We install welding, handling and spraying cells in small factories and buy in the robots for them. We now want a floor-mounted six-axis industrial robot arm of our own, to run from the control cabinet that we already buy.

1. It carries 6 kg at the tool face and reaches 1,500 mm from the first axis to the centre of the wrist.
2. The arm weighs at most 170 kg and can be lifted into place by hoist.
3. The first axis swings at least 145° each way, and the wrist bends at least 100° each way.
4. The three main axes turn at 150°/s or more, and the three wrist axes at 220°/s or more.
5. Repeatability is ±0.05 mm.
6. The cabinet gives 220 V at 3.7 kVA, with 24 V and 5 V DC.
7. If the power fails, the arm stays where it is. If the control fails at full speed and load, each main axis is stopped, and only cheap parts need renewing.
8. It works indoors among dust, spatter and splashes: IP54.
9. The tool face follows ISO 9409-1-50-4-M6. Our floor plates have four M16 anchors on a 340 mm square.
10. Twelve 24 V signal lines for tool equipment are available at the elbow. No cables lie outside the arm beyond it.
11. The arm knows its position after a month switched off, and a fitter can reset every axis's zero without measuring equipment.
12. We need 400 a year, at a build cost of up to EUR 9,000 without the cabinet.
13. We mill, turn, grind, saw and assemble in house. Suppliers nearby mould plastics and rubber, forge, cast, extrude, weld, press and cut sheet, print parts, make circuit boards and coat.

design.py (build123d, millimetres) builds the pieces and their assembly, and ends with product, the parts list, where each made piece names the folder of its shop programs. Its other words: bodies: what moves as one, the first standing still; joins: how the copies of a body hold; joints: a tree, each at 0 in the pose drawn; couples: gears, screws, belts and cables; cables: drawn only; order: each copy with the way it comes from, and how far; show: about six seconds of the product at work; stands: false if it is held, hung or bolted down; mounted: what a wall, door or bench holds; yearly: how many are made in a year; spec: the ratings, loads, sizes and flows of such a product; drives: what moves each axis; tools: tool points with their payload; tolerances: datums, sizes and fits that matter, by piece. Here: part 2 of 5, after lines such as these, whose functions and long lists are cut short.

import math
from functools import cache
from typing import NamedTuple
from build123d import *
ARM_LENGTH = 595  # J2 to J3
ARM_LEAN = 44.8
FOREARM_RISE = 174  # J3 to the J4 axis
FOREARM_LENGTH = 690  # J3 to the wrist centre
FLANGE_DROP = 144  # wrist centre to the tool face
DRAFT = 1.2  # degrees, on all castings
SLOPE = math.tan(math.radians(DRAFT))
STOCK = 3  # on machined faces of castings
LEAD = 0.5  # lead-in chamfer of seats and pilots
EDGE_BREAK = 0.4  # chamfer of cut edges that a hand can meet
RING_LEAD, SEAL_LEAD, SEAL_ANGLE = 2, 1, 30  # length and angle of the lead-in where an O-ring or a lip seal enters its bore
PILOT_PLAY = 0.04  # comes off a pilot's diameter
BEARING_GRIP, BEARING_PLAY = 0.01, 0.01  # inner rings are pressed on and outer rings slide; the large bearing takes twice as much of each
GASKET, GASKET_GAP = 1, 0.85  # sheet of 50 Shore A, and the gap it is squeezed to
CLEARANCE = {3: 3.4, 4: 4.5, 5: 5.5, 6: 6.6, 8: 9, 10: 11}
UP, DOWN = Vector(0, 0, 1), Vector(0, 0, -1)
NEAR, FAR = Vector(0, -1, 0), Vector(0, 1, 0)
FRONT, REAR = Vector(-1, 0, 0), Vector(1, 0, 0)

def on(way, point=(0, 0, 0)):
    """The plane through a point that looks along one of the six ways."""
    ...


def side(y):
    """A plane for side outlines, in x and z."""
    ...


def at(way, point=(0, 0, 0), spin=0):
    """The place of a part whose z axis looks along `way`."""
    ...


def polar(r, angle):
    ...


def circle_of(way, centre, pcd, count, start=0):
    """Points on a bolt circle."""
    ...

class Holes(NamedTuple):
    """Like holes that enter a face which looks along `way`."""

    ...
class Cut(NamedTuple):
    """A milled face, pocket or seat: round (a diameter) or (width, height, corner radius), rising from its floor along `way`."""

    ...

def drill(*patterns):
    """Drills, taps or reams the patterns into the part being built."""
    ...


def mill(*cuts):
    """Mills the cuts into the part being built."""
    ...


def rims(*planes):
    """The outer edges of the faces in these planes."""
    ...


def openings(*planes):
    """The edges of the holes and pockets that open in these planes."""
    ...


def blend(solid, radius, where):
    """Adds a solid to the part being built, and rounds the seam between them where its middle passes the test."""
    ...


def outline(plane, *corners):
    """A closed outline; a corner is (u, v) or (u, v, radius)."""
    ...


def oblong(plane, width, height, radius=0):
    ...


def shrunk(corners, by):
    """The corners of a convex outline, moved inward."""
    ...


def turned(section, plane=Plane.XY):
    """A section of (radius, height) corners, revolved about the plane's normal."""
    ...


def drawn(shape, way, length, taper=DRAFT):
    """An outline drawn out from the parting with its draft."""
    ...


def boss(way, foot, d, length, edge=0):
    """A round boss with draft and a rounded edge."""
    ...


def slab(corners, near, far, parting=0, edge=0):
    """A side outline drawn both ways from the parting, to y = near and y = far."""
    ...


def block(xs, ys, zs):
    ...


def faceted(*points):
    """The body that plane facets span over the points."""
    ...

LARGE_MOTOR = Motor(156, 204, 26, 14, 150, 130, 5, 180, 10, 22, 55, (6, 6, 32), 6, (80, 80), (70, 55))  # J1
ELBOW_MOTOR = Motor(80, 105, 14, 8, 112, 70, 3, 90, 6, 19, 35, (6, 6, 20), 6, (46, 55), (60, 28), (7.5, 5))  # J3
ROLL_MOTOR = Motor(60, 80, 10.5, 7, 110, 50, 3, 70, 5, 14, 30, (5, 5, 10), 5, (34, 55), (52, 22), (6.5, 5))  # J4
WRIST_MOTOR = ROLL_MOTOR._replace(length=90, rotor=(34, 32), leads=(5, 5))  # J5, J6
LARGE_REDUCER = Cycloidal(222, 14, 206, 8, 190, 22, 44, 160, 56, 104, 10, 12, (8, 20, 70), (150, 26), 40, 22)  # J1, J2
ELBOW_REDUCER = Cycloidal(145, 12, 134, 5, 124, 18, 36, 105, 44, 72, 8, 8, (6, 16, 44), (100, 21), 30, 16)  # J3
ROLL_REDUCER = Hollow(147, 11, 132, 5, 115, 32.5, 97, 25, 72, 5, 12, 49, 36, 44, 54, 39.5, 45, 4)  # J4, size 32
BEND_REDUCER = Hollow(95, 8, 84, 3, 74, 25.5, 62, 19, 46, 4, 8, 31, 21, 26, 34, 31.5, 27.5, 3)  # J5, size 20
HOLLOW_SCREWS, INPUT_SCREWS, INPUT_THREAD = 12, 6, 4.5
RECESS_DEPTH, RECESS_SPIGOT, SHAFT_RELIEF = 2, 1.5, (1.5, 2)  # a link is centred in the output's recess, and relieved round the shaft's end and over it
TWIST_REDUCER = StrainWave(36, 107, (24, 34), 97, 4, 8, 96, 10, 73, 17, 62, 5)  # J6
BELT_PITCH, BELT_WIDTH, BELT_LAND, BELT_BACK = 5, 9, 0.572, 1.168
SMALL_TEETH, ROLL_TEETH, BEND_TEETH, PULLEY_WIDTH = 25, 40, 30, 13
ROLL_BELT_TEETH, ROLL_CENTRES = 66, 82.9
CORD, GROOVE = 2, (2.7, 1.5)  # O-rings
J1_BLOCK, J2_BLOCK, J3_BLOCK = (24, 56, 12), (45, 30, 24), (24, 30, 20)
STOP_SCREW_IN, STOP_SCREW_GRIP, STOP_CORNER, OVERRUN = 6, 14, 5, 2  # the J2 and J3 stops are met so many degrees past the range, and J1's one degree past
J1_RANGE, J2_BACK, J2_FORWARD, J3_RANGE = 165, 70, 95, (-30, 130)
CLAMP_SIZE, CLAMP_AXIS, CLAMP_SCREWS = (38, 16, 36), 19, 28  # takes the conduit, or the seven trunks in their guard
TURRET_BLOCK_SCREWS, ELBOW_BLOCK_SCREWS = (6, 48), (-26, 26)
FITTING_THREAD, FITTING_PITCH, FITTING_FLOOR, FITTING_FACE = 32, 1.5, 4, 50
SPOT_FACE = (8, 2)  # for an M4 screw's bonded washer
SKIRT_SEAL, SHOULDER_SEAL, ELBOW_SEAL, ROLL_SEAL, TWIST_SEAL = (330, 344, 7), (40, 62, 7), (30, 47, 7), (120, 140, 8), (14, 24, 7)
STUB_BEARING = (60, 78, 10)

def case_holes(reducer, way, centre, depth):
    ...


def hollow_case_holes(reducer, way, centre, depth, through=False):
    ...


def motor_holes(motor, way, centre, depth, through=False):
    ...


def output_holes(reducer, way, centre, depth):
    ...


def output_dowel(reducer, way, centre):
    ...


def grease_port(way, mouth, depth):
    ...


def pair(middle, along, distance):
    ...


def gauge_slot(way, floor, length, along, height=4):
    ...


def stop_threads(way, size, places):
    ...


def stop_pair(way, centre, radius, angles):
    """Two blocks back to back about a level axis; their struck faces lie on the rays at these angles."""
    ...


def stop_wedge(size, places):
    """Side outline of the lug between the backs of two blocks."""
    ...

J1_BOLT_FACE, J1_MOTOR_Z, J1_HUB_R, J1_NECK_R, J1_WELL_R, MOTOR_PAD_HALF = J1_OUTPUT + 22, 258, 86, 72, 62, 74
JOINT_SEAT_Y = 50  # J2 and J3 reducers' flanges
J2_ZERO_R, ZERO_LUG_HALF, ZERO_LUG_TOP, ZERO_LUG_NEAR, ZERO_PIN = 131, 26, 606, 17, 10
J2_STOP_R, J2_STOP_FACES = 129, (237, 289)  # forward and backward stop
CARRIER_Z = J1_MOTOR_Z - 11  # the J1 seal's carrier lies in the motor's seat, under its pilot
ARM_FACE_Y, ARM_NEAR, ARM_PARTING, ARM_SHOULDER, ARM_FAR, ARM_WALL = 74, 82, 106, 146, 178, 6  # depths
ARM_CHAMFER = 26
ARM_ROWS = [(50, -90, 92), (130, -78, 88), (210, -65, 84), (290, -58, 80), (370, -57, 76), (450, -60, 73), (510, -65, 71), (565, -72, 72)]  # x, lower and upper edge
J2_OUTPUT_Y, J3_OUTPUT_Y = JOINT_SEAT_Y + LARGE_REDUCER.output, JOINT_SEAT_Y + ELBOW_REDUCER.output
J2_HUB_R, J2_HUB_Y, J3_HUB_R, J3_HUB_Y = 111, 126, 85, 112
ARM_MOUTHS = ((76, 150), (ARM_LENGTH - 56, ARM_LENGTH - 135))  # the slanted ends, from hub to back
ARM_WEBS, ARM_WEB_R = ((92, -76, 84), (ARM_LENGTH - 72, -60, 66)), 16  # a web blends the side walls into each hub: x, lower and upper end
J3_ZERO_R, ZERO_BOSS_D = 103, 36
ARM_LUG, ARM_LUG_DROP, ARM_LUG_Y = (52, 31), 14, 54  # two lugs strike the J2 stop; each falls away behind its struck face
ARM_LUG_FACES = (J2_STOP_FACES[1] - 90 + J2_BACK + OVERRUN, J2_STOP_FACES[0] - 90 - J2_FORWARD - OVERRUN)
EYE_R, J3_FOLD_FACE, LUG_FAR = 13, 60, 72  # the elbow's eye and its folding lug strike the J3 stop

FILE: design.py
J3_STOP_FACES = (J3_FOLD_FACE - J3_RANGE[0] + OVERRUN + ARM_LEAN - 90, 270 - math.degrees(math.asin(EYE_R / J3_ZERO_R)) - J3_RANGE[1] - OVERRUN + ARM_LEAN - 90)
J3_STOPS = stop_pair(NEAR, (ARM_LENGTH, ARM_FACE_Y + 1, 0), J3_ZERO_R, J3_STOP_FACES)
ZERO_BOSSES = [(J2_ZERO_R, ARM_FACE_Y, 0), (ARM_LENGTH - J3_ZERO_R, ARM_FACE_Y, 0)]
ARM_CLAMPS = [Vector(x, ARM_FAR - ARM_WALL, 8) for x in (175, 435)]

ARM_FACES = [Cut(NEAR, (0, ARM_FACE_Y, 0), 2 * J2_HUB_R + 3, STOCK + 1), Cut(NEAR, (ARM_LENGTH, ARM_FACE_Y, 0), 2 * J3_HUB_R + 8, STOCK + 1),
             *[Cut(NEAR, p, 50, STOCK + 1) for p in ZERO_BOSSES]]
ARM_PILOTS = [Cut(NEAR, (0, J2_OUTPUT_Y, 0), LARGE_REDUCER.output_d, 7, fit=True), Cut(NEAR, (ARM_LENGTH, J3_OUTPUT_Y, 0), ELBOW_REDUCER.output_d, 5, fit=True)]
ARM_DOWELS = [output_dowel(LARGE_REDUCER, NEAR, (0, J2_OUTPUT_Y, 0)), output_dowel(ELBOW_REDUCER, NEAR, (ARM_LENGTH, J3_OUTPUT_Y, 0))]
ARM_ZERO_HOLES = Holes(NEAR, ZERO_BOSSES, ZERO_PIN, 9, "ream")
ARM_STOP_HOLES = stop_threads(NEAR, J3_BLOCK, J3_STOPS)
ARM_BOLT_FACES = [Cut(FAR, (0, J2_HUB_Y - 2, 0), 126, 3), Cut(FAR, (ARM_LENGTH, J3_HUB_Y - 2, 0), 90, 3)]
ARM_J2_HOLES = output_holes(LARGE_REDUCER, FAR, ARM_BOLT_FACES[0].floor, J2_HUB_Y - 2 - J2_OUTPUT_Y)
ARM_J3_HOLES = output_holes(ELBOW_REDUCER, FAR, ARM_BOLT_FACES[1].floor, J3_HUB_Y - 2 - J3_OUTPUT_Y)
ARM_GREASE_PORTS = [grease_port(FAR, face.floor, holes.depth) for face, holes in zip(ARM_BOLT_FACES, (ARM_J2_HOLES, ARM_J3_HOLES))]
ARM_CLAMP_HOLES = Holes(FAR, [p for c in ARM_CLAMPS for p in pair(c + FAR * ARM_WALL, UP, CLAMP_SCREWS)], CLEARANCE[4], ARM_WALL, through=True)


def arm_beam(wall=0):
    """The box beam, or with a wall the room in it."""
    sections = []
    for x, low, high in ARM_ROWS:
        edge = [(ARM_NEAR + wall, wall + 1, 9 - wall * 0.8), (ARM_PARTING, wall), (ARM_SHOULDER - wall / 3, wall + 1.5, 14 - wall), (ARM_FAR - wall, wall / 2 + ARM_CHAMFER, 14 - wall)]
        sections.append(outline(on(REAR, (x, 0, 0)), *[(y, low + inset, *r) for y, inset, *r in edge], *[(y, high - inset, *r) for y, inset, *r in edge[::-1]]))
    with BuildPart() as beam:
        loft([s.face() for s in sections])
    return beam.part


def arm_hub(x, radius, far):
    rim = ARM_FACE_Y - STOCK
    return turned([(0, rim), (radius - (ARM_PARTING - rim) * SLOPE, rim), (radius, ARM_PARTING), (radius - (far - ARM_PARTING) * SLOPE, far, 4), (0, far)], on(FAR, (x, 0, 0)))


@cache
def arm_outside():
    (a0, a1), (b0, b1) = ARM_MOUTHS
    rim = ARM_FACE_Y - STOCK
    with BuildPart() as arm:
        add(arm_beam())
        blend([arm_hub(0, J2_HUB_R, J2_HUB_Y), arm_hub(ARM_LENGTH, J3_HUB_R, J3_HUB_Y)], 3, lambda p: p.Y < ARM_NEAR + 0.1)
        for corners in ([(0, J2_HUB_Y), (a0, J2_HUB_Y), (a1 + 7, ARM_FAR + 5), (0, ARM_FAR + 5)], [(ARM_LENGTH, J3_HUB_Y), (b0, J3_HUB_Y), (b1 - 5, ARM_FAR + 4), (ARM_LENGTH, ARM_FAR + 4)]):
            extrude(outline(Plane.XY, *corners), 120, both=True, mode=Mode.SUBTRACT)
        add([boss(NEAR, (x, ARM_NEAR + 1, z), ZERO_BOSS_D, ARM_NEAR + 1 - rim) for x, y, z in ZERO_BOSSES])
        add([drawn(oblong(on(NEAR, (x + k * 18, ARM_NEAR + 1, z)), 14, 16), NEAR, ARM_NEAR + 0.5 - rim) for (x, y, z), k in zip(ZERO_BOSSES, (-1, 1))])
        (length, width), centre = ARM_LUG, Vector(0, ARM_PARTING, 0)
        for face in stop_pair(NEAR, centre, J2_STOP_R, ARM_LUG_FACES):  # each lug, and its root in the hub
            lug = Plane(face * Pos(-1, 0))
            out = math.copysign(1, lug.y_dir.dot(face.position - centre))
            for corners, y in (([(0, -width / 2), (length, -width / 2), (length, width / 2 - ARM_LUG_DROP), (0, width / 2)], ARM_LUG_Y),
                               ([(0.5, -width), (length - 0.5, -width - ARM_LUG_DROP), (length - 0.5, -width / 4), (0.5, -width / 4)], ARM_FACE_Y + 2)):
                add(drawn(outline(lug, *[(u, v * out, 3) for u, v in corners]), NEAR, ARM_PARTING - y))
        ear = stop_pair(NEAR, centre + REAR * ARM_LENGTH, J3_ZERO_R - 6, [sum(J3_STOP_FACES) / 2])[0]  # carries the J3 stop
        add(drawn(oblong(Plane(ear), 64, 50, 8), NEAR, ARM_PARTING - J3_STOPS[0].position.Y))
        add(drawn(outline(side(J3_STOPS[0].position.Y), *stop_wedge(J3_BLOCK, J3_STOPS)), NEAR, J3_BLOCK[2]))
        for x, reducer, cut in zip((0, ARM_LENGTH), (LARGE_REDUCER, ELBOW_REDUCER), ARM_PILOTS):  # room for the reducers
            y, wide, narrow = cut.floor[1], reducer.body / 2 + 3, reducer.output_d / 2 - STOCK
            add(turned([(0, rim - 1), (wide + 1, rim - 1), (wide, y - cut.height, 2), (narrow, y - cut.height), (narrow - 1, y - STOCK + 0.5), (0, y - STOCK + 0.5)], on(FAR, (x, 0, 0))), mode=Mode.SUBTRACT)
    return arm.part


@cache
def arm_core():
    """The conduit's way through the beam; its ends lie over the hubs as prints."""
    with BuildPart() as core:
        add(arm_beam(ARM_WALL))
        for (x, radius, far), (web, low, high) in zip(((0, J2_HUB_R, J2_HUB_Y), (ARM_LENGTH, J3_HUB_R, J3_HUB_Y)), ARM_WEBS):
            add(turned([(0, 60), (radius + 1, 60), (radius + 1, far, 5), (0, far)], on(FAR, (x, 0, 0))), mode=Mode.SUBTRACT)
            tip = web + math.copysign(2 * ARM_WEB_R, web - x)
            corners = [(x, -radius), (tip, -radius), (tip, low), (web, low, ARM_WEB_R), (web, high, ARM_WEB_R), (tip, high), (tip, radius), (x, radius)]
            add(drawn(outline(side(ARM_NEAR), *corners), FAR, far - ARM_NEAR), mode=Mode.SUBTRACT)
        add([boss(FAR, (x, ARM_NEAR, z), 30, 10, 3) for x, y, z in ZERO_BOSSES], mode=Mode.SUBTRACT)
    return core.part


def make_lower_arm():
    with BuildPart() as arm:
        add(arm_outside())
        add(arm_core(), mode=Mode.SUBTRACT)
        mill(*ARM_FACES, *ARM_PILOTS)
        drill(*ARM_DOWELS, ARM_ZERO_HOLES, ARM_STOP_HOLES)
        mill(*ARM_BOLT_FACES)
        drill(ARM_J2_HOLES, ARM_J3_HOLES, *ARM_GREASE_PORTS, ARM_CLAMP_HOLES)
    return arm.part


# ---------------------------------------------------------------- elbow: origin on J3
ELBOW_RIM_Y, ELBOW_RIM, ELBOW_WALL, ELBOW_FAR, ELBOW_RING_R = -62, 12, 7, JOINT_SEAT_Y - STOCK, 85
ELBOW_SIDE = [(-85, 163, 7), (-85, -38, 22), (-51, -85, 34), (75, -85, 56), (75, 163, 7)]  # outline of the J3 motor's room
ELBOW_SIDE_SCREWS = [(-79, 157), (69.5, 157), (-79, 51), (69.5, 51), (0, -79)]
GUSSET, GUSSET_NEAR = [(-172, 92), (-64, -66), (-40, -66), (-40, 200), (-172, 200)], -54
GUSSET_ROOM = [(-158, 87, 4), (-76, -33), (-60, -33), (-60, 200), (-158, 200)]
DRUM_FRONT, DRUM_REAR, ELBOW_DRUM_R = -196, -121, 87
HEAD_FRONT, HEAD_REAR, HEAD_NEAR, HEAD_Z, HEAD_CHAMFER = -113, 19, -100, (166, 285), 17  # the J4 motor's box
TOP_RIBS, TOP_RIB_Z, TOP_WEB_Z, TOP_BOSS_X = (-166, -108), 289, 284, -128
TOP_POCKET_AT, TOP_POCKET = Vector(-156, 0, 264), (28, 20, 6)  # cores out the top pad from the motor's box
CREASE_Z, CREASE = 107, 4  # the wall behind the drum stands proud of the gusset
J3_MOTOR_Y = 4
J4_SEAT_X, J4_RING_DEPTH = -147, 12
J4_RING_D, J4_RING_PCD = 165, 156
J4_OUTPUT_X = J4_SEAT_X - ROLL_REDUCER.output
J4_PLATE_X, MOTOR_PLATE = -61, 5
J4_MOTOR_AT = Vector(J4_PLATE_X + MOTOR_PLATE, -polar(ROLL_CENTRES, 45)[0], FOREARM_RISE + polar(ROLL_CENTRES, 45)[1])
J4_PLATE_SCREWS = [(-14, 258), (18, 252), (18, 226)]
TAIL_SCREWS = [(y, z) for y in (-58, 18) for z in (184, 277)]
TAIL_REAR, TAIL_BOTTOM, COVER_WALL = 91, 176, 4
SOCKET_AT, SOCKET_THREAD = Vector(ELBOW_RING_R - 1, -28, 7), 20
CONDUIT_END = Vector(-30, ELBOW_FAR - 2, 152)
EYE_NEAR, EYE_HOLE, EYE_FIT = -4, 12, 25  # the far end of the hole is reamed for the pin
LEAD_AT, LEAD_HOLE = Vector(31, -5, ELBOW_SIDE[0][1]), 14  # the lead's plug passes the hole
ELBOW_BLOCK = at(NEAR, (21, ELBOW_FAR - ELBOW_WALL, 108))
J4_PLATE_REACH, JACK_AT = 85, Vector(J4_PLATE_X + MOTOR_PLATE / 2, ELBOW_FAR - 1.5, 240)  # a screw pushes the plate's edge and tightens the belt


def at_j4(x):
    return Vector(x, 0, FOREARM_RISE)


ELBOW_J3_FACE = Cut(FAR, (0, JOINT_SEAT_Y, 0), ELBOW_REDUCER.flange_d + 6, STOCK + 1)
ELBOW_J3_SEAT = Cut(FAR, (0, JOINT_SEAT_Y - ELBOW_REDUCER.back - 2, 0), ELBOW_REDUCER.body, ELBOW_REDUCER.back + 2, fit=True, sealed=RING_LEAD)
ELBOW_J3_HOLES = case_holes(ELBOW_REDUCER, FAR, (0, JOINT_SEAT_Y, 0), 15)
ELBOW_EYE_FIT = Holes(FAR, [(0, LUG_FAR, -J3_ZERO_R)], ZERO_PIN, EYE_FIT + 1, "ream")
ELBOW_EYE_HOLE = Holes(NEAR, [(0, EYE_NEAR, -J3_ZERO_R)], EYE_HOLE, LUG_FAR - EYE_NEAR - EYE_FIT)
ELBOW_JACK_FACE = Cut(FAR, tuple(JACK_AT), 14, 3)
ELBOW_JACK_HOLE = Holes(FAR, [JACK_AT], 4, 12, "tap", True)
ELBOW_GAUGE_SLOT = gauge_slot(FAR, (DRUM_FRONT + 5, ELBOW_DRUM_R - 2, FOREARM_RISE), 24, REAR)
ELBOW_FITTING_FACE = Cut(FAR, tuple(CONDUIT_END), FITTING_FACE, 4)
ELBOW_FITTING_CORE = Cut(FAR, tuple(CONDUIT_END + NEAR * 14), FITTING_THREAD - FITTING_PITCH, 14)
ELBOW_FITTING_HOLE = Holes(FAR, [CONDUIT_END], FITTING_THREAD, 14, "tap", True, fine=FITTING_PITCH)
ELBOW_BLOCK_THREADS = Holes(DOWN, [(x, 0, 0) for x in ELBOW_BLOCK_SCREWS], 4, 12, "tap")
ELBOW_BLOCK_HOLES = Holes(FAR, [(ELBOW_BLOCK * place).position for place in ELBOW_BLOCK_THREADS.places(ELBOW_WALL)], CLEARANCE[4], ELBOW_WALL, through=True, counterbore=SPOT_FACE)
ELBOW_RIM_FACE = Cut(NEAR, (0, ELBOW_RIM_Y, 32.5), (200, 265, 10), STOCK + 1)
ELBOW_RIM_HOLES = Holes(NEAR, [(x, ELBOW_RIM_Y, z) for x, z in ELBOW_SIDE_SCREWS], 4, 9, "tap")
ELBOW_MOTOR_FACE = Cut(NEAR, (0, J3_MOTOR_Y, 0), 124, STOCK + 1)
ELBOW_MOTOR_PILOT = Cut(NEAR, (0, J3_MOTOR_Y + 5, 0), ELBOW_MOTOR.pilot, 5, fit=True)
ELBOW_SEAL_SEAT = Cut(NEAR, (0, J3_MOTOR_Y + 13, 0), ELBOW_SEAL[1], 8, fit=True, sealed=SEAL_LEAD)
ELBOW_GEAR_WAY = Cut(FAR, (0, 0, 0), 36, 27, fit=True)
ELBOW_MOTOR_HOLES = motor_holes(ELBOW_MOTOR, NEAR, (0, J3_MOTOR_Y, 0), 14)
ELBOW_VENT = grease_port(NEAR, (0, J3_MOTOR_Y, -50), 27)
ELBOW_FRONT_FACE = Cut(FRONT, tuple(at_j4(DRUM_FRONT)), 2 * ELBOW_DRUM_R + 8, STOCK + 3)
ELBOW_RING_SEAT = Cut(FRONT, tuple(at_j4(DRUM_FRONT + J4_RING_DEPTH)), J4_RING_D, J4_RING_DEPTH, fit=True)
ELBOW_RING_HOLES = Holes(FRONT, circle_of(FRONT, ELBOW_RING_SEAT.floor, J4_RING_PCD, 12, 15), 5, 11, "tap")
ELBOW_J4_FACE = Cut(FRONT, tuple(at_j4(J4_SEAT_X)), ROLL_REDUCER.flange_d + 0.5, J4_SEAT_X - DRUM_FRONT - J4_RING_DEPTH)
ELBOW_J4_SEAT = Cut(FRONT, tuple(at_j4(J4_SEAT_X + ROLL_REDUCER.back + 2)), ROLL_REDUCER.body, ROLL_REDUCER.back + 2, fit=True)
ELBOW_J4_HOLES = hollow_case_holes(ROLL_REDUCER, FRONT, at_j4(J4_SEAT_X), 15)
ELBOW_TAIL_FACE = Cut(REAR, (HEAD_REAR, -26, 235.5), (190, 141, 10), STOCK + 3)
ELBOW_TAIL_HOLES = Holes(REAR, [(HEAD_REAR, y, z) for y, z in TAIL_SCREWS], 4, 9, "tap")
ELBOW_PLATE_FACE = Cut(REAR, (J4_PLATE_X, 1, 241), (58, 54, 10), STOCK + 1)
ELBOW_PLATE_HOLES = Holes(REAR, [(J4_PLATE_X, y, z) for y, z in J4_PLATE_SCREWS], 5, 10, "tap", True)
ELBOW_SOCKET_FACE = Cut(REAR, tuple(SOCKET_AT), 28, 4)
ELBOW_SOCKET_HOLE = Holes(REAR, [SOCKET_AT], SOCKET_THREAD, 24, "tap", True, fine=FITTING_PITCH)

ELBOW_TOP_FACE = Cut(UP, (sum(TOP_RIBS) / 2, 0, TOP_RIB_Z), (90, 90, 5), STOCK + 3)
ELBOW_TOP_HOLES = Holes(UP, [(x, y, TOP_RIB_Z) for x in TOP_RIBS for y in (-24, 24)], 6, 8, "tap")
ELBOW_LEAD_HOLE = Holes(UP, [LEAD_AT + UP * 2], LEAD_HOLE, ELBOW_RIM + 3, through=True)


def head_section(low, inset=0, ridge=0, foot=0):
    """The J4 motor's box seen from behind, in y and z."""
    top, near, far, c = HEAD_Z[1], HEAD_NEAR, ELBOW_FAR, HEAD_CHAMFER
    bottom = [(near, low + foot), (near + foot, low), (far - foot, low), (far, low + foot)] if foot else [(near, low + ridge), *[(0, low)] * bool(ridge), (far, low + ridge / 2)]
    return shrunk([*bottom, (far, top - c), (far - c, top), *[(0, top + ridge)] * bool(ridge), (near + c, top), (near, top - c)], inset)


def elbow_drum(grown=0):
    r = ELBOW_DRUM_R + grown
    return turned([(0, DRUM_FRONT - STOCK - 2.5), (r, DRUM_FRONT - STOCK - 0.5), (r, DRUM_REAR, 6), (52, DRUM_REAR + 23), (0, DRUM_REAR + 23)], on(REAR, at_j4(0)))


@cache
def elbow_outside():
    rim = ELBOW_RIM_Y - STOCK
    with BuildPart() as elbow:
        add(slab(shrunk(ELBOW_SIDE, -1), rim, ELBOW_FAR))
        add(turned([(0, ELBOW_RIM_Y + 3), (ELBOW_RING_R - 0.5, ELBOW_RIM_Y + 3, 2), (ELBOW_RING_R + 0.8, 0), (ELBOW_RING_R - 0.3, ELBOW_FAR - 1, 2), (0, ELBOW_FAR - 1)], on(FAR)))
        add(slab(GUSSET, GUSSET_NEAR, ELBOW_FAR - 0.5, edge=3))
        blend(elbow_drum(), 3, lambda p: p.Y < 0 and p.Z < FOREARM_RISE - 4)
        add(slab([(DRUM_REAR - 6, CREASE_Z), (-80, CREASE_Z), (-80, FOREARM_RISE), (DRUM_REAR - 6, FOREARM_RISE)], GUSSET_NEAR - CREASE, 0, edge=2))
        add(slab([(-84, 150), (HEAD_REAR + STOCK + 1, 150), (HEAD_REAR + STOCK + 1, TAIL_BOTTOM - 2), (-84, TAIL_BOTTOM - 2)], rim + 0.5, ELBOW_FAR - 0.5))  # neck
        corners = head_section(HEAD_Z[0] - 1.5, ridge=2)
        add(faceted(*[(x + way * (2 - abs(y) * SLOPE), y, z) for y, z in corners for x, way in ((HEAD_FRONT, -1), (HEAD_REAR + STOCK, 1))],
                    *[(DRUM_REAR - 4 + abs(y) * SLOPE, y, z) for y, z in ((-84, 180), (0, 256), (-40, 248), (-72, 218), (0, 180))]))
        add(boss(FAR, (0, ELBOW_FAR - 2, 0), ELBOW_REDUCER.flange_d + 2, 2 * STOCK + 2))  # reducer pad
        # pad for a wire feeder or valves
        for x, half in zip(TOP_RIBS, (7.5, 6.5)):
            add(slab([(x - half, 245), (x + half, 245), (x + half, TOP_RIB_Z + STOCK + 2), (x - half, TOP_RIB_Z + STOCK + 2)], -32, 32, edge=4))
        dip = [(TOP_BOSS_X + u, z) for u, z in ((10, TOP_WEB_Z), (8, TOP_WEB_Z - 3), (-8, TOP_WEB_Z - 3), (-10, TOP_WEB_Z))]
        add(slab([(TOP_RIBS[0], 246), (TOP_RIBS[1], 246), (TOP_RIBS[1], TOP_WEB_Z), *dip, (TOP_RIBS[0], TOP_WEB_Z)], -22, 22, edge=1.5))
        add(turned([(0, -6), (5.5, -6), (5.5, -0.2, 1), (0, 0)], on(UP, (TOP_BOSS_X, 0, TOP_WEB_Z))))
        # zeroing eye
        add([boss(way, (0, 0, -J3_ZERO_R), 2 * EYE_R + (LUG_FAR - length) * SLOPE * 2, length) for way, length in ((NEAR, -EYE_NEAR), (FAR, LUG_FAR))])
        add(slab([(-11, -J3_ZERO_R), (11, -J3_ZERO_R), (14, -78), (-14, -78)], -3.5, LUG_FAR - 0.5))
        add(slab([(-11, -94), (11, -94), (23, -80), (-23, -80)], -3, ELBOW_FAR - 3))
        face = [(*polar(r, J3_FOLD_FACE), 2) for r in (81, J3_ZERO_R + EYE_R)]
        add(drawn(outline(side(ELBOW_FAR - 1), *face, (74, 90, 3), (74, 36, 3)), FAR, LUG_FAR - ELBOW_FAR + 1))
    return elbow.part


@cache
def elbow_core():
    """One core for all rooms, with prints at the side, front and rear."""
    inner_far, floor = ELBOW_FAR - ELBOW_WALL, J3_MOTOR_Y + 6
    with BuildPart() as core:
        extrude(outline(side(inner_far), *shrunk(ELBOW_SIDE, ELBOW_RIM)), inner_far - ELBOW_RIM_Y + 8)
        for room in (shrunk(ELBOW_SIDE, ELBOW_WALL), GUSSET_ROOM):  # behind the rim the walls are thinner
            extrude(outline(side(inner_far), *room), inner_far - GUSSET_NEAR - ELBOW_WALL)
        add(block((-62, HEAD_REAR - 8), (GUSSET_NEAR + ELBOW_WALL, inner_far), (140, 200)))
        add(elbow_drum(-0.5), mode=Mode.SUBTRACT)
        extrude(oblong(on(REAR, TOP_POCKET_AT), *TOP_POCKET), HEAD_FRONT + 12 - TOP_POCKET_AT.X)
        extrude(outline(on(REAR, (HEAD_FRONT + 9, 0, 0)), *head_section(TAIL_BOTTOM, 6, foot=15)), HEAD_REAR + 16 - HEAD_FRONT - 9)
        extrude(outline(on(REAR, (HEAD_FRONT + 9, 0, 0)), *head_section(HEAD_Z[0] + 1, 6)), HEAD_REAR - 8 - HEAD_FRONT - 9)  # its floor lies lower behind the cover's rim
        mouth, way, bore = (d / 2 - STOCK for d in (J4_RING_D, ELBOW_J4_FACE.size, ROLL_REDUCER.body))
        ring, floor_x = DRUM_FRONT + J4_RING_DEPTH - STOCK, ELBOW_J4_SEAT.floor[0] - STOCK
        steps = [(0, DRUM_FRONT - 30), (mouth, DRUM_FRONT - 30), (mouth, ring), (way, ring), (way, J4_SEAT_X - STOCK), (bore, J4_SEAT_X - STOCK), (bore, floor_x), (38, floor_x), (38, -66), (0, -66)]
        add(turned(steps, on(REAR, at_j4(0))))
        extrude(outline(on(REAR, (-90, 0, 0)), (-26, 150), (-66, 200), (-20, 200)), 20)  # the belt's way
        # what stays as metal: J3 seat, which runs into the walls below, bulkhead for the J4 motor's plate, bosses
        add(turned([(0, J3_MOTOR_Y - STOCK), (59, J3_MOTOR_Y - STOCK), (61, floor), (77, floor, 6), (79, ELBOW_FAR), (0, ELBOW_FAR)], on(FAR)), mode=Mode.SUBTRACT)
        add(block((DRUM_REAR, ELBOW_RING_R), (floor, ELBOW_FAR), (-ELBOW_RING_R, -3)), mode=Mode.SUBTRACT)
        extrude(outline(on(REAR, (J4_PLATE_X - 10, 0, 0)), (-24, 290), (-24, 248, 6), (12, 215, 6), (50, 215), (50, 290)), 10, mode=Mode.SUBTRACT)
        extrude(outline(on(REAR, (J4_PLATE_X, 0, 0)), (-22, 266, 4), (-22, 250, 4), (13, 217, 4), (27, 217, 4), (27, 266, 4)), STOCK, mode=Mode.SUBTRACT)
        add([turned([(0, -16), (7, -16, 4), (7, 20), (0, 20)], on(REAR, (HEAD_REAR, y, z))) for y, z in TAIL_SCREWS], mode=Mode.SUBTRACT)
        add(boss(NEAR, CONDUIT_END, 44, 13), mode=Mode.SUBTRACT)
        add(boss(NEAR, JACK_AT, 12, ELBOW_JACK_HOLE.depth - 0.5), mode=Mode.SUBTRACT)
    return core.part


def elbow_reducer_room():
    bore, floor = ELBOW_REDUCER.body / 2 - STOCK, ELBOW_J3_SEAT.floor[1] + 1
    return turned([(0, 26), (54, 26, 2), (55, floor), (bore - 0.6, floor), (bore, ELBOW_FAR + 10), (0, ELBOW_FAR + 10)], on(FAR))


def make_elbow_housing():
    with BuildPart() as elbow:
        add(elbow_outside())
        add([elbow_core(), elbow_reducer_room()], mode=Mode.SUBTRACT)
        mill(ELBOW_J3_FACE, ELBOW_J3_SEAT, ELBOW_GEAR_WAY, ELBOW_FITTING_FACE, ELBOW_FITTING_CORE, ELBOW_JACK_FACE)
        drill(ELBOW_J3_HOLES, ELBOW_EYE_FIT, ELBOW_FITTING_HOLE, ELBOW_BLOCK_HOLES, ELBOW_JACK_HOLE)
        mill(ELBOW_RIM_FACE, ELBOW_MOTOR_FACE, ELBOW_MOTOR_PILOT, ELBOW_SEAL_SEAT)
        drill(ELBOW_RIM_HOLES, ELBOW_MOTOR_HOLES, ELBOW_VENT, ELBOW_EYE_HOLE)
        mill(ELBOW_FRONT_FACE, ELBOW_RING_SEAT, ELBOW_J4_FACE, ELBOW_J4_SEAT)
        drill(ELBOW_RING_HOLES, ELBOW_J4_HOLES)
        mill(ELBOW_TAIL_FACE, ELBOW_PLATE_FACE, ELBOW_SOCKET_FACE, ELBOW_TOP_FACE)
        drill(ELBOW_TAIL_HOLES, ELBOW_PLATE_HOLES, ELBOW_SOCKET_HOLE, ELBOW_TOP_HOLES, ELBOW_LEAD_HOLE)
        covered = rims(ELBOW_RIM_FACE.plane).filter_by(lambda e: e.center().Z < HEAD_Z[0] - 6) + rims(ELBOW_TAIL_FACE.plane).filter_by(lambda e: e.center().Z > TAIL_BOTTOM)
        chamfer(covered + rims(ELBOW_J3_FACE.plane, ELBOW_FRONT_FACE.plane, ELBOW_TOP_FACE.plane) + openings(ELBOW_TOP_FACE.plane), EDGE_BREAK)
        mill(ELBOW_GAUGE_SLOT)
    return elbow.part


# ---------------------------------------------------------------- elbow covers: origin as the elbow's
SIDE_COVER_Y, SIDE_COVER_FLANGE, SIDE_COVER_SHOULDER, SIDE_COVER_TOP = ELBOW_RIM_Y - GASKET_GAP, 5, -112, -150
SIDE_COVER_DOME = [(-73.5, 129), (-73.5, -40), (-45, -73), (35, -73), (64, -46), (64, 129), (27, 154), (-42, 154)]
SIDE_COVER_FACET, SIDE_COVER_BREAK, SIDE_COVER_SLOPE = 26.5, 38, 31.5
SIDE_COVER_FACE = Cut(FAR, (-5, SIDE_COVER_Y, 39), (180, 270, 5), STOCK + 1)
SIDE_COVER_HOLES = Holes(FAR, [(x, SIDE_COVER_Y, z) for x, z in ELBOW_SIDE_SCREWS], CLEARANCE[4], SIDE_COVER_FLANGE, through=True)
TAIL_X, TAIL_FLANGE = HEAD_REAR + GASKET_GAP, 7
TAIL_FACE = Cut(FRONT, (TAIL_X, -26, 230), (170, 130, 5), STOCK + 1)
TAIL_HOLES = Holes(FRONT, [(TAIL_X, y, z) for y, z in TAIL_SCREWS], CLEARANCE[4], TAIL_FLANGE, through=True)
LEAD_SLOT = 10  # open to the joint face, so that the cover slides off and leaves the lead plugged in
TAIL_LEAD_SLOT = Cut(DOWN, (TAIL_X, LEAD_AT.Y, TAIL_BOTTOM + 6), (2 * (LEAD_AT.X - TAIL_X) + LEAD_SLOT + 2, LEAD_SLOT, 4), 7)


def side_cover_dome(wall):
    root = SIDE_COVER_Y + (STOCK + 1 if wall else -1)
    levels = ((root, wall - 0.3), (SIDE_COVER_SHOULDER + wall / 3, wall + 1.2), (SIDE_COVER_TOP + wall, wall / 2 + 1.2 + SIDE_COVER_FACET))
    with BuildPart() as dome:
        loft([outline(side(y), *shrunk(SIDE_COVER_DOME, inset)).face() for y, inset in levels], ruled=True)
        lean = Vector(0, -math.cos(math.radians(SIDE_COVER_SLOPE)), math.sin(math.radians(SIDE_COVER_SLOPE)))
        split(bisect_by=Plane(Vector(0, SIDE_COVER_TOP, SIDE_COVER_BREAK) - lean * wall, z_dir=lean), keep=Keep.BOTTOM)
        fillet([e for e in dome.edges() if e.center().Y < root - 1], 2 if wall else 4)
    return dome.part


@cache
def side_cover_outside():
    with BuildPart() as cover:
        add(drawn(outline(side(SIDE_COVER_Y + STOCK), *ELBOW_SIDE), NEAR, STOCK + SIDE_COVER_FLANGE))
        add(side_cover_dome(0))
    return cover.part


def make_elbow_side_cover():
    with BuildPart() as cover:
        add(side_cover_outside())
        add(side_cover_dome(COVER_WALL), mode=Mode.SUBTRACT)
        mill(SIDE_COVER_FACE)
        drill(SIDE_COVER_HOLES)
    return cover.part


def tail_cup(wall):
    root = TAIL_X - STOCK - bool(wall)
    section = head_section(TAIL_BOTTOM, wall, foot=15)
    waist = shrunk(section, 0.6)
    tucked = [(y + 9 if y < -60 else y, z) for y, z in shrunk(section, 1.4)]
    nose = [(y + (2 if y < -60 else -2), z + (14 if z < 230 else -14)) for y, z in tucked]
    with BuildPart() as cup:
        add(faceted(*[(x, y, z) for x, corners in ((root, section), (TAIL_X + 20, waist), (TAIL_REAR - 16 - wall / 2, tucked), (TAIL_REAR - wall, nose)) for y, z in corners]))
        for y, z in TAIL_SCREWS:  # scoops for the screws
            way = 1 if z > 230 else -1
            start = root - 1 if wall else TAIL_X + TAIL_FLANGE
            scoop = outline(on(REAR, (start, y, z)), (-6.5 - wall, 20 * way), (-6.5 - wall, -(5.5 + wall) * way, 5 + wall), (6.5 + wall, -(5.5 + wall) * way, 5 + wall), (6.5 + wall, 20 * way))
            add(drawn(scoop, REAR, 80, -DRAFT), mode=Mode.SUBTRACT)
    return cup.part


def make_elbow_rear_cover():
    with BuildPart() as cover:
        add(tail_cup(0))
        add(tail_cup(COVER_WALL), mode=Mode.SUBTRACT)
        mill(TAIL_FACE, TAIL_LEAD_SLOT)
        drill(TAIL_HOLES)
    return cover.part


# ---------------------------------------------------------------- forearm: origin at the wrist centre
ROOT_X, ROOT_THICK, ROOT_R, ROOT_PCD, ROOT_PILOT = FOREARM_LENGTH + DRUM_FRONT - 1, 17, 67.5, 102, 88
TUBE, TUBE_WALL = [(186, 44), (330, 45), (ROOT_X - ROOT_THICK, 49.5)], 5.5  # x, radius
FLUTE_START, FLUTE_WIDTH, FLUTE_FLOOR = 419, 16, 45
CHEEK_R, CHEEK_KNEE, CHEEK_END = 56, 109, (177, 38)
FORK_HALF, FORK_DEPTH, CHEEK_FLOOR, CHEEK_RIM_Y, CHEEK_RIM = 56, 83, 64, 100, 9  # widths
COVER_SCREW_R = 51.5
WRIST_COVER_SCREWS = [(-COVER_SCREW_R, 0), (0, COVER_SCREW_R), (0, -COVER_SCREW_R), (171, 33.5), (171, -33.5)]
J5_FLANGE_Y, J5_BOSS_R, J5_BOSS = -FORK_HALF, 55, 6.5  # the reducer comes from outside, and its flange lies on a boss that stands into the fork
J5_SEAT_Y = J5_FLANGE_Y - BEND_REDUCER.flange
J5_OUTPUT_Y, J5_INPUT_Y = J5_SEAT_Y + BEND_REDUCER.output, J5_SEAT_Y - BEND_REDUCER.input
J5_BELT_Y = J5_INPUT_Y - 0.5
J5_MOTOR_Y = J5_BELT_Y + WRIST_MOTOR.shaft_length - PULLEY_WIDTH / 2
J5_PAD_X, J5_PAD_Z, J5_PAD = 93, 38, (48, 11)  # two pads carry the motor's plate
J5_PLATE_SCREWS = [(J5_PAD_X + i * 16, k * J5_PAD_Z) for i in (-1, 1) for k in (1, -1)]
STUB_BEARING_Y = 58
TOP_PAD = (125, 182, 54)
COUPLER_SIZE, COUPLER_FOOT = (30, 16, 32), (12, 3)
COUPLER_SCREWS = pair((0, (COUPLER_SIZE[1] + COUPLER_FOOT[0]) / 2, 0), REAR, 18)
J5_COUPLER, J6_COUPLER = (at(FAR, (x, CHEEK_FLOOR + STOCK, z)) for x, z in ((95, -25), (68, 32)))  # the wrist motors are plugged in under the far cover

FOREARM_ROOT_FACE = Cut(REAR, (ROOT_X, 0, 0), 2 * ROOT_R + 8, STOCK + 3)
FOREARM_PILOT = Cut(REAR, (ROOT_X - 6, 0, 0), ROOT_PILOT, 6, fit=True)
FOREARM_ROOT_HOLES = Holes(REAR, circle_of(REAR, (ROOT_X, 0, 0), ROOT_PCD, 8, 22.5), CLEARANCE[6], ROOT_THICK, through=True)
FOREARM_DOWEL = Holes(REAR, circle_of(REAR, (ROOT_X, 0, 0), ROOT_PCD, 1, 90), 6, 8.5, "ream")
FOREARM_RIMS = [Cut(way, (60, way.Y * CHEEK_RIM_Y, 0), (260, 135, 5), STOCK + 1) for way in (NEAR, FAR)]
FOREARM_RIM_HOLES = [Holes(way, [(x, way.Y * CHEEK_RIM_Y, z) for x, z in WRIST_COVER_SCREWS], 3, 8, "tap") for way in (NEAR, FAR)]
FOREARM_J5_FACE = Cut(NEAR, (0, J5_FLANGE_Y, 0), BEND_REDUCER.flange_d + 1, CHEEK_RIM_Y + J5_FLANGE_Y)
FOREARM_PLATE_FACE = Cut(NEAR, (J5_PAD_X, J5_MOTOR_Y, 0), (J5_PAD[0] + 8, 91, 10), STOCK + 1)
FOREARM_J5_SEAT = Cut(NEAR, (0, J5_FLANGE_Y + J5_BOSS + 1, 0), BEND_REDUCER.body, J5_BOSS + 1, fit=True)
FOREARM_J5_HOLES = hollow_case_holes(BEND_REDUCER, NEAR, (0, J5_FLANGE_Y, 0), J5_BOSS, True)
FOREARM_PLATE_HOLES = Holes(NEAR, [(x, J5_MOTOR_Y, z) for x, z in J5_PLATE_SCREWS], 4, 9, "tap")
FOREARM_BEARING_FACE = Cut(FAR, (0, 70, 0), 88, STOCK + 1)
FOREARM_BEARING_SEAT = Cut(FAR, (0, FORK_HALF - 1, 0), STUB_BEARING[1] + 2 * BEARING_PLAY, 70 - FORK_HALF + 1, fit=True)
FOREARM_MARK = Holes(NEAR, [(ROOT_X - ROOT_THICK - 8, -53, 0)], 4, 4)
FOREARM_COUPLER_HOLES = Holes(FAR, [(place * Pos(p)).position for place in (J5_COUPLER, J6_COUPLER) for p in COUPLER_SCREWS], 3, 6.5, "tap")
FOREARM_J4_SLOT = gauge_slot(FAR, (ROOT_X - 6, ROOT_R - 2.5, 0), 30, REAR)
FOREARM_J5_SLOT = gauge_slot(DOWN, (0, FORK_HALF + 7, 1.5 - CHEEK_R), 22, FAR)


def cheek_corners(inset=0):
    r, (x, z) = CHEEK_R, CHEEK_END
    return shrunk([(-r, r, r - 0.01), (-r, -r, r - 0.01), (CHEEK_KNEE, -r, 40), (x, -z, 4), (x, z, 4), (CHEEK_KNEE, r, 40)], inset)


def cheek_outline(y, inset=0):
    """The head seen from the side: round about J5, and narrowing toward the tube."""
    r, (_, _, knee, end, *_) = CHEEK_R - inset, cheek_corners(inset)
    with BuildSketch(side(y)) as cheek:
        with BuildLine():
            ThreePointArc((0, r), (-r, 0), (0, -r))
            Polyline((0, -r), knee[:2], end[:2], (end[0], -end[1]), (knee[0], r), (0, r))
        make_face()
        for x, _, radius in (knee, end):
            fillet(cheek.vertices().filter_by_position(Axis.X, x - 0.1, x + 0.1), max(radius, 4))
    return cheek.sketch


def forearm_flutes():
    """Scoops in the tube that make room for the root screws."""
    length = ROOT_X - ROOT_THICK - FLUTE_START
    plan = outline(Plane.XY.offset(FLUTE_FLOOR), (FLUTE_START, -FLUTE_WIDTH / 2, 7.5), (FLUTE_START + length, -FLUTE_WIDTH / 2, 2), (FLUTE_START + length, FLUTE_WIDTH / 2, 2), (FLUTE_START, FLUTE_WIDTH / 2, 7.5))
    return [Solid.extrude(plan.face(), UP * 8).rotate(Axis.X, 22.5 + 45 * k) for k in range(8)]


@cache
def forearm_outside():
    rim, grown = CHEEK_RIM_Y + STOCK, CHEEK_RIM_Y * SLOPE
    neck = ROOT_X - ROOT_THICK
    with BuildPart() as forearm:
        add([drawn(cheek_outline(0, -grown - 0.3), way, rim) for way in (NEAR, FAR)])
        x, half = CHEEK_END  # shoulders that blend into the tube
        loft([oblong(on(REAR, (x - 8, 0, 0)), 2 * CHEEK_RIM_Y - 6, 2 * half + 1, 8).face(), oblong(on(REAR, (x + 19, 0, 0)), 104, 68, 24).face(), oblong(on(REAR, (x + 46, 0, 0)), 76, 56, 26).face()])
        tube_section = [(0, 150), (TUBE[0][1], 150), (TUBE[0][1], TUBE[0][0]), (TUBE[1][1], TUBE[1][0], 900), (TUBE[2][1], neck), (ROOT_R, neck, 2), (ROOT_R, ROOT_X + STOCK), (0, ROOT_X + STOCK + 2)]
        blend(turned(tube_section, on(REAR)), 12, lambda p: p.X > x + 3)
        left, right, top = TOP_PAD
        add(slab([(left, 30), (right, 30), (right, top), (left, top)], -24, 24, edge=2))
        add(boss(NEAR, (neck - 8, -44, 0), 11, 9, 1))
        add(forearm_flutes(), mode=Mode.SUBTRACT)
    return forearm.part


@cache
def forearm_cores():
    """The tube's bore with the motor's room and both cheeks' pockets, and the fork; each with its prints."""
    floor, print_y = CHEEK_FLOOR + STOCK, CHEEK_RIM_Y + 20
    with BuildPart() as room:
        bore = [(r - TUBE_WALL - (x > 400) * 4, x) for x, r in TUBE]
        add(turned([(0, 160), (34, 160), bore[0], bore[1], (bore[2][0], bore[2][1] - 6), (35, bore[2][1]), (35, ROOT_X + 40), (0, ROOT_X + 40)], on(REAR)))
        for way in (NEAR, FAR):
            extrude(cheek_outline(way.Y * floor, CHEEK_RIM), print_y - floor, dir=way)
        window, back = FORK_DEPTH + 8, CHEEK_END[0] - CHEEK_RIM - 0.5
        extrude(outline(side(0), (window, -32.5, 3), (back, -32.5, 3), (back, 32.5, 3), (window, 32.5, 3)), floor + 1, both=True)
        extrude(outline(side(0), (window - 0.5, -34), (window + 7, -50, 4), (112, -50), (back + 1, -34, 4), (back + 1, 34, 4), (112, 50), (window + 7, 50, 4), (window - 0.5, 34)), FORK_HALF, both=True)
        loft([oblong(on(REAR, (x, 0, 0)), w, h, r).face() for x, w, h, r in ((back - 4, 132, 60, 4), (back + 14, 112, 56, 14), (back + 40, 60, 44, 20))], ruled=True)
        add([turned([(0, 50), (5.5, 50), (5.5, print_y), (0, print_y)], on(way, (x, 0, z))) for way in (NEAR, FAR) for x, z in WRIST_COVER_SCREWS], mode=Mode.SUBTRACT)
        add(turned([(0, 60), (46, 60), (43, 70 + STOCK), (0, 70 + STOCK)], on(FAR)), mode=Mode.SUBTRACT)  # bearing boss
        add(turned([(0, STOCK - J5_FLANGE_Y), *[(FOREARM_J5_FACE.size / 2 - STOCK, y) for y in (STOCK - J5_FLANGE_Y, floor)], (0, floor)], on(NEAR)))  # the J5 reducer's room
        for k in (1, -1):  # the motor plate's pads run into the rim
            extrude(oblong(side(-floor).shift_origin((J5_PAD_X, -floor, k * (J5_PAD_Z + J5_PAD[1] / 2))), J5_PAD[0], 2 * J5_PAD[1], 4), STOCK - J5_MOTOR_Y - floor, mode=Mode.SUBTRACT)
    with BuildPart() as fork:
        extrude(outline(side(0), (-85, -75), (FORK_DEPTH + 17, -75), (FORK_DEPTH, -34, 20), (FORK_DEPTH, 34, 20), (FORK_DEPTH + 17, 75), (-85, 75)), FORK_HALF, both=True)
        fillet([e for e in fork.edges() if e.center().X > FORK_DEPTH - 1 and abs(e.center().Y) > FORK_HALF - 1], 5)
        add(boss(FAR, (0, J5_FLANGE_Y, 0), 2 * J5_BOSS_R, J5_BOSS, 2), mode=Mode.SUBTRACT)
        add([boss(NEAR, (0, 0, 0), BEND_REDUCER.body - 2 * STOCK - 2, STOCK - J5_FLANGE_Y), boss(FAR, (0, 0, 0), STUB_BEARING[1] - 2 * STOCK - 2, 70 + STOCK)])
    return room.part, fork.part


def make_forearm():
    with BuildPart() as forearm:
        add(forearm_outside())
        add(forearm_cores(), mode=Mode.SUBTRACT)
        mill(FOREARM_ROOT_FACE, FOREARM_PILOT)
        drill(FOREARM_ROOT_HOLES, FOREARM_DOWEL)
        mill(*FOREARM_RIMS, FOREARM_J5_FACE, FOREARM_PLATE_FACE, FOREARM_J5_SEAT, FOREARM_BEARING_FACE, FOREARM_BEARING_SEAT)
        drill(*FOREARM_RIM_HOLES, FOREARM_J5_HOLES, FOREARM_PLATE_HOLES, FOREARM_MARK, FOREARM_COUPLER_HOLES)
        chamfer(rims(FOREARM_ROOT_FACE.plane, *[rim.plane for rim in FOREARM_RIMS]), EDGE_BREAK)
        mill(FOREARM_J4_SLOT, FOREARM_J5_SLOT)
    return forearm.part


# ---------------------------------------------------------------- wrist side cover: origin on J5, drawn for the near side
WRIST_COVER_Y, WRIST_COVER_THICK, WRIST_COVER_HOLLOW, WRIST_COVER_EDGE = -CHEEK_RIM_Y - GASKET_GAP, 8, 4, 1.2
WRIST_COVER_FACE = Cut(FAR, (60, WRIST_COVER_Y, 0), (260, 135, 5), STOCK + 1)
WRIST_COVER_HOLES = Holes(NEAR, [(x, WRIST_COVER_Y - WRIST_COVER_THICK, z) for x, z in WRIST_COVER_SCREWS], CLEARANCE[3], WRIST_COVER_THICK, through=True, counterbore=(6, 3.3))


@cache
def wrist_cover_casting():
    face = WRIST_COVER_Y - WRIST_COVER_THICK
    with BuildPart() as cover:
        add(drawn(cheek_outline(face, -0.2), FAR, STOCK + WRIST_COVER_THICK))
        fillet(cover.faces().sort_by(Axis.Y)[0].edges(), WRIST_COVER_EDGE)
        with BuildPart(mode=Mode.SUBTRACT) as hollow:
            add(drawn(cheek_outline(WRIST_COVER_Y + STOCK + 1, CHEEK_RIM + 2), NEAR, STOCK + 1 + WRIST_COVER_HOLLOW, 10))
            fillet(hollow.faces().sort_by(Axis.Y)[0].edges(), 2)
    return cover.part


def make_wrist_side_cover():
    with BuildPart() as cover:
        add(wrist_cover_casting())
        mill(WRIST_COVER_FACE)
        drill(WRIST_COVER_HOLES)
    return cover.part


# ---------------------------------------------------------------- wrist body and cap: origin at the wrist centre
TOOL_FLANGE_D, TOOL_FLANGE_THICK = 87, 16
J6_OUTPUT_Z = -FLANGE_DROP + TOOL_FLANGE_THICK
J6_SEAT_Z = J6_OUTPUT_Z + TWIST_REDUCER.length
ADAPTER_D, ADAPTER_THICK = 84, 10
WRIST_FOOT_R, WRIST_FOOT_Z, WRIST_NECK_R, WRIST_TOP = 56, -72, 47.5, 43
TRUNNION_R, TRUNNION_Y, WRIST_BORE = 44, 53, 41.5
WRIST_FLAT_Y, WRIST_FLAT_Z, WRIST_LUG = J5_OUTPUT_Y - 2, -63, (10, 6)  # the near side is flat down to a step, and has a lug that marks J5's zero
J5_WALL, J5_BOLT_WALL = 10, 6.5  # eight M4 at 4 kN grip 110 N m
STUB_PILOT, STUB_PCD, STUB_BORE = 44, 52, 38
CAP_TOP, CAP_TOP_R, CAP_SHIFT, CAP_PCD = 65, 39, -4, 62

WRIST_FOOT_FACE = Cut(DOWN, (0, 0, J6_SEAT_Z), 2 * WRIST_FOOT_R + 8, STOCK + 3)
WRIST_ADAPTER_SEAT = Cut(DOWN, (0, 0, J6_SEAT_Z + ADAPTER_THICK + 1), ADAPTER_D, ADAPTER_THICK + 1, fit=True)
WRIST_J6_HOLES = Holes(DOWN, circle_of(DOWN, (0, 0, J6_SEAT_Z), TWIST_REDUCER.pcd, TWIST_REDUCER.count, 22.5), TWIST_REDUCER.screw, 10, "tap")
WRIST_TOP_FACE = Cut(UP, (0, 0, WRIST_TOP), 2 * WRIST_NECK_R + 10, STOCK + 3)
WRIST_CAP_HOLES = Holes(UP, circle_of(UP, (0, 0, WRIST_TOP), CAP_PCD, 4, 45), 3, 7, "tap", True)
WRIST_J5_LAND = Cut(NEAR, (0, J5_OUTPUT_Y, 0), BEND_REDUCER.body + 4, STOCK + 1)
WRIST_J5_SPIGOT = Cut(NEAR, (0, J5_OUTPUT_Y - RECESS_SPIGOT, 0), BEND_REDUCER.recess + 2, STOCK - RECESS_SPIGOT)
WRIST_SHAFT_RELIEF = Cut(NEAR, (0, J5_OUTPUT_Y + SHAFT_RELIEF[1], 0), BEND_REDUCER.shaft + SHAFT_RELIEF[0], SHAFT_RELIEF[1] + STOCK)
WRIST_J5_HOLES = output_holes(BEND_REDUCER, NEAR, (0, J5_OUTPUT_Y, 0), J5_BOLT_WALL)
WRIST_BOLT_FACES = [Cut(FAR, tuple(p + FAR * J5_BOLT_WALL), 8, J5_WALL - J5_BOLT_WALL + 2) for p in WRIST_J5_HOLES.mouths]
WRIST_KEY_HOLES = Holes(FAR, [(p.X, TRUNNION_Y - 2, p.Z) for p in WRIST_J5_HOLES.mouths], 8.5, 21, through=True)  # the screws and their key pass these; the stub covers them
WRIST_GAUGE_SLOT = gauge_slot(FAR, (0, WRIST_FOOT_R - 2.5, (J6_SEAT_Z + WRIST_FOOT_Z) / 2), 34, UP)  # serves J5 and J6
WRIST_STUB_FACE = Cut(FAR, (0, TRUNNION_Y - 2, 0), STUB_BEARING[0] + 10, STOCK + 1)
WRIST_STUB_SEAT = Cut(FAR, (0, 34, 0), STUB_PILOT, TRUNNION_Y - 2 - 34, fit=True)
WRIST_STUB_HOLES = Holes(FAR, circle_of(FAR, WRIST_STUB_FACE.floor, STUB_PCD, 4, 45), 4, 6.5, "tap")
CAP_Z = WRIST_TOP + GASKET_GAP
CAP_FACE = Cut(DOWN, (0, 0, CAP_Z), 2 * WRIST_NECK_R + 10, STOCK + 1)
CAP_HOLES = Holes(UP, circle_of(UP, (0, 0, CAP_TOP), CAP_PCD, 4, 45), CLEARANCE[3], CAP_TOP - CAP_Z, through=True, counterbore=(6, 7))


@cache
def wrist_outside():
    foot, top = J6_SEAT_Z - STOCK, WRIST_TOP + STOCK
    with BuildPart() as body:
        add(turned([(0, foot - 1.5), (WRIST_FOOT_R, foot), (WRIST_FOOT_R, WRIST_FOOT_Z, 3), (53, WRIST_FOOT_Z + 6), (51.5, -44, 60), (WRIST_NECK_R, 10, 200), (WRIST_NECK_R, top), (0, top + 1.5)]))
        y, z = WRIST_FLAT_Y, WRIST_FLAT_Z
        extrude(outline(on(REAR), (y, top + 5), (y, z, 3), (y - 12, z - 10), (y - 12, top + 5)), WRIST_FOOT_R, both=True, mode=Mode.SUBTRACT)
        add([boss(NEAR, (0, 0, 0), BEND_REDUCER.body + 1, STOCK - J5_OUTPUT_Y, 2), boss(FAR, (0, 0, 0), 2 * TRUNNION_R - 4, TRUNNION_Y, 3)])
        add(drawn(oblong(on(NEAR, (0, y + 1, z)), *WRIST_LUG, 1.5), NEAR, 6))
    return body.part


@cache
def wrist_core():
    foot, top = J6_SEAT_Z - 20, WRIST_TOP + 20
    seat = J6_SEAT_Z + ADAPTER_THICK
    with BuildPart() as core:
        add(turned([(0, foot), (ADAPTER_D / 2 - 2.5, foot), (ADAPTER_D / 2 - 2.5, seat), (WRIST_BORE + 1, seat), (WRIST_BORE + 1, seat + 10), (45, seat + 14), (WRIST_BORE + 1, -10), (WRIST_BORE, WRIST_TOP - 7, 3),
                    (26, WRIST_TOP - 7), (26, top), (0, top)]))
        add([block((-45, 45), (-60, J5_OUTPUT_Y + J5_WALL), (-42, WRIST_TOP - 6)), block((-45, 45), (-60, -WRIST_BORE), (WRIST_FOOT_Z, -42))], mode=Mode.SUBTRACT)  # walls behind the flat
    return core.part

def make_wrist_body():
    with BuildPart() as body:
        add(wrist_outside())
        add(wrist_core(), mode=Mode.SUBTRACT)
        mill(WRIST_FOOT_FACE, WRIST_ADAPTER_SEAT, WRIST_TOP_FACE)
        chamfer(rims(WRIST_FOOT_FACE.plane, WRIST_TOP_FACE.plane), EDGE_BREAK)
        spigot, top = (BEND_REDUCER.recess - PILOT_PLAY) / 2, RECESS_SPIGOT  # the J5 output's land, round the spigot that centres it
        add(turned([(spigot, 0), (WRIST_J5_LAND.size / 2, 0), (WRIST_J5_LAND.size / 2, STOCK + 1), (0, STOCK + 1), (0, top), (spigot - LEAD, top), (spigot, top - LEAD)], on(NEAR, WRIST_J5_LAND.floor)), mode=Mode.SUBTRACT)
        mill(WRIST_SHAFT_RELIEF, WRIST_STUB_FACE, WRIST_STUB_SEAT, *WRIST_BOLT_FACES, WRIST_GAUGE_SLOT)
        drill(WRIST_J6_HOLES, WRIST_CAP_HOLES, WRIST_J5_HOLES, WRIST_KEY_HOLES, WRIST_STUB_HOLES)
    return body.part


def cap_outside():
    with BuildPart() as cap:
        for x, z, r in ((0, CAP_Z - STOCK, WRIST_NECK_R + 0.5), (CAP_SHIFT, CAP_TOP, CAP_TOP_R + 1)):
            with BuildSketch(Plane.XY.offset(z)):
                with Locations((x, 0)):
                    Circle(r)
        loft()
        fillet(cap.edges().sort_by(Axis.Z)[-1], 5)
    return cap.part


def cap_core():
    root = CAP_Z - STOCK - 1
    with BuildPart() as core:
        add(boss(UP, (CAP_SHIFT / 2, 0, root), 2 * CAP_TOP_R - 4, CAP_TOP - COVER_WALL - root, 3))
        add([boss(DOWN, p + DOWN, 12, CAP_TOP - root) for p in CAP_HOLES.mouths], mode=Mode.SUBTRACT)
    return core.part


def make_wrist_cap():
    with BuildPart() as cap:
        add(cap_outside())
        add(cap_core(), mode=Mode.SUBTRACT)
        mill(CAP_FACE)
        drill(CAP_HOLES)
    return cap.part


# ---------------------------------------------------------------- turned pieces, about z
HUB_LENGTH, HUB_FLOOR, HUB_WAIST, HUB_WELL, HUB_FLANGE = J4_OUTPUT_X - DRUM_FRONT + 1, 9, 96, 82, 19
SLEEVE_D, SLEEVE_BORE, SLEEVE_FLANGE, SLEEVE_PCD, SLEEVE_LENGTH = ROLL_REDUCER.bore - 2, 25, (62, 3), 55, 112
J4_INPUT_X = J4_SEAT_X + ROLL_REDUCER.input
PULLEY_FACE, PULLEY_GROOVE = BELT_WIDTH + 2, (3.4, 2.2)
J4_BELT_X = J4_MOTOR_AT.X - ROLL_MOTOR.shaft_length + PULLEY_WIDTH / 2
J4_PULLEY_LENGTH, J4_PULLEY_WEB, J4_PULLEY_HUB, J4_PULLEY_WELL = J4_BELT_X + PULLEY_FACE / 2 - J4_INPUT_X, 6, 58, 53
J5_PULLEY_LENGTH, J5_PULLEY_WEB, J5_PULLEY_WELL = J5_INPUT_Y - J5_BELT_Y + PULLEY_FACE / 2, 4, 34.5  # its teeth reach back over the reducer's input
ADAPTER_FLOOR = ADAPTER_THICK - WRIST_MOTOR.pilot_height - 0.3
ADAPTER_SEAT = TWIST_SEAL[2] + LEAD - 2  # a lip seal on the motor's shaft keeps the J6 grease in the cup
RETAINER_THICK = 3
SEALED_PLAY = 0.1  # on the rings that carry lip seals
CARRIER_THICK, CARRIER_HUB = J1_MOTOR_Z - LARGE_MOTOR.pilot_height - CARRIER_Z - 0.3, (72, 6)
CARRIER_D, CARRIER_LAND, CARRIER_LEAD, CARRIER_ANGLE = LARGE_MOTOR.pilot - SEALED_PLAY, 1.8, 1.5, 20  # the O-ring rides up a cone and over the land into its groove, ISO 3601-2
CARRIER_GROOVE = (LARGE_MOTOR.pilot - 2 * GROOVE[1], CARRIER_LAND, CARRIER_LAND + GROOVE[0])  # root diameter, from, to
CARRIER_SEAT = SHOULDER_SEAL[2] + LEAD - CARRIER_HUB[1]
STUB_FLOAT = 0.4  # the bearing sets the stub in line with J5 before its screws are tightened
# tool flange: ISO 9409-1-50-4-M6
ISO_PCD, ISO_RECESS, ISO_RECESS_DEPTH, ISO_PIN = 50, 31.5, 6, 6
ISO_STEP, FLANGE_FOOT = 63, TOOL_FLANGE_THICK - 6  # diameter of the step that tools centre on, and the height of its foot
OUTPUT_RECESS = (24, 4)

HUB_OUTPUT_HOLES = output_holes(ROLL_REDUCER, UP, (0, 0, HUB_FLOOR), HUB_FLOOR)
HUB_SLEEVE_HOLES = Holes(UP, circle_of(UP, (0, 0, HUB_FLOOR), SLEEVE_PCD, 3), 3, 6, "tap")
HUB_ROOT_HOLES = Holes(UP, circle_of(UP, (0, 0, HUB_LENGTH), ROOT_PCD, 8, 22.5), 6, 15, "tap")
HUB_DOWEL = Holes(UP, circle_of(UP, (0, 0, HUB_LENGTH), ROOT_PCD, 1, -90), 6, 8, "ream")
SLEEVE_HOLES = Holes(UP, circle_of(UP, (0, 0, SLEEVE_FLANGE[1]), SLEEVE_PCD, 3), CLEARANCE[3], SLEEVE_FLANGE[1], through=True)
SEAL_RING_HOLES = Holes(UP, circle_of(UP, (0, 0, J4_RING_DEPTH), J4_RING_PCD, 12, 15), CLEARANCE[5], J4_RING_DEPTH, through=True)
J4_PULLEY_HOLES, J5_PULLEY_HOLES = (Holes(UP, circle_of(UP, (0, 0, web), unit.input_pcd, INPUT_SCREWS), CLEARANCE[unit.input_screw], web, through=True)
                                    for unit, web in ((ROLL_REDUCER, J4_PULLEY_WEB), (BEND_REDUCER, J5_PULLEY_WEB)))
STUB_LENGTH = STUB_BEARING_Y + STUB_BEARING[2] - WRIST_STUB_FACE.floor[1]
STUB_HOLES = Holes(UP, circle_of(UP, (0, 0, STUB_LENGTH - 0.2), STUB_PCD, 4, 45), CLEARANCE[4], STUB_LENGTH - 0.2, through=True)
ADAPTER_PCD = 76  # its screws stand beside the motor's outlet
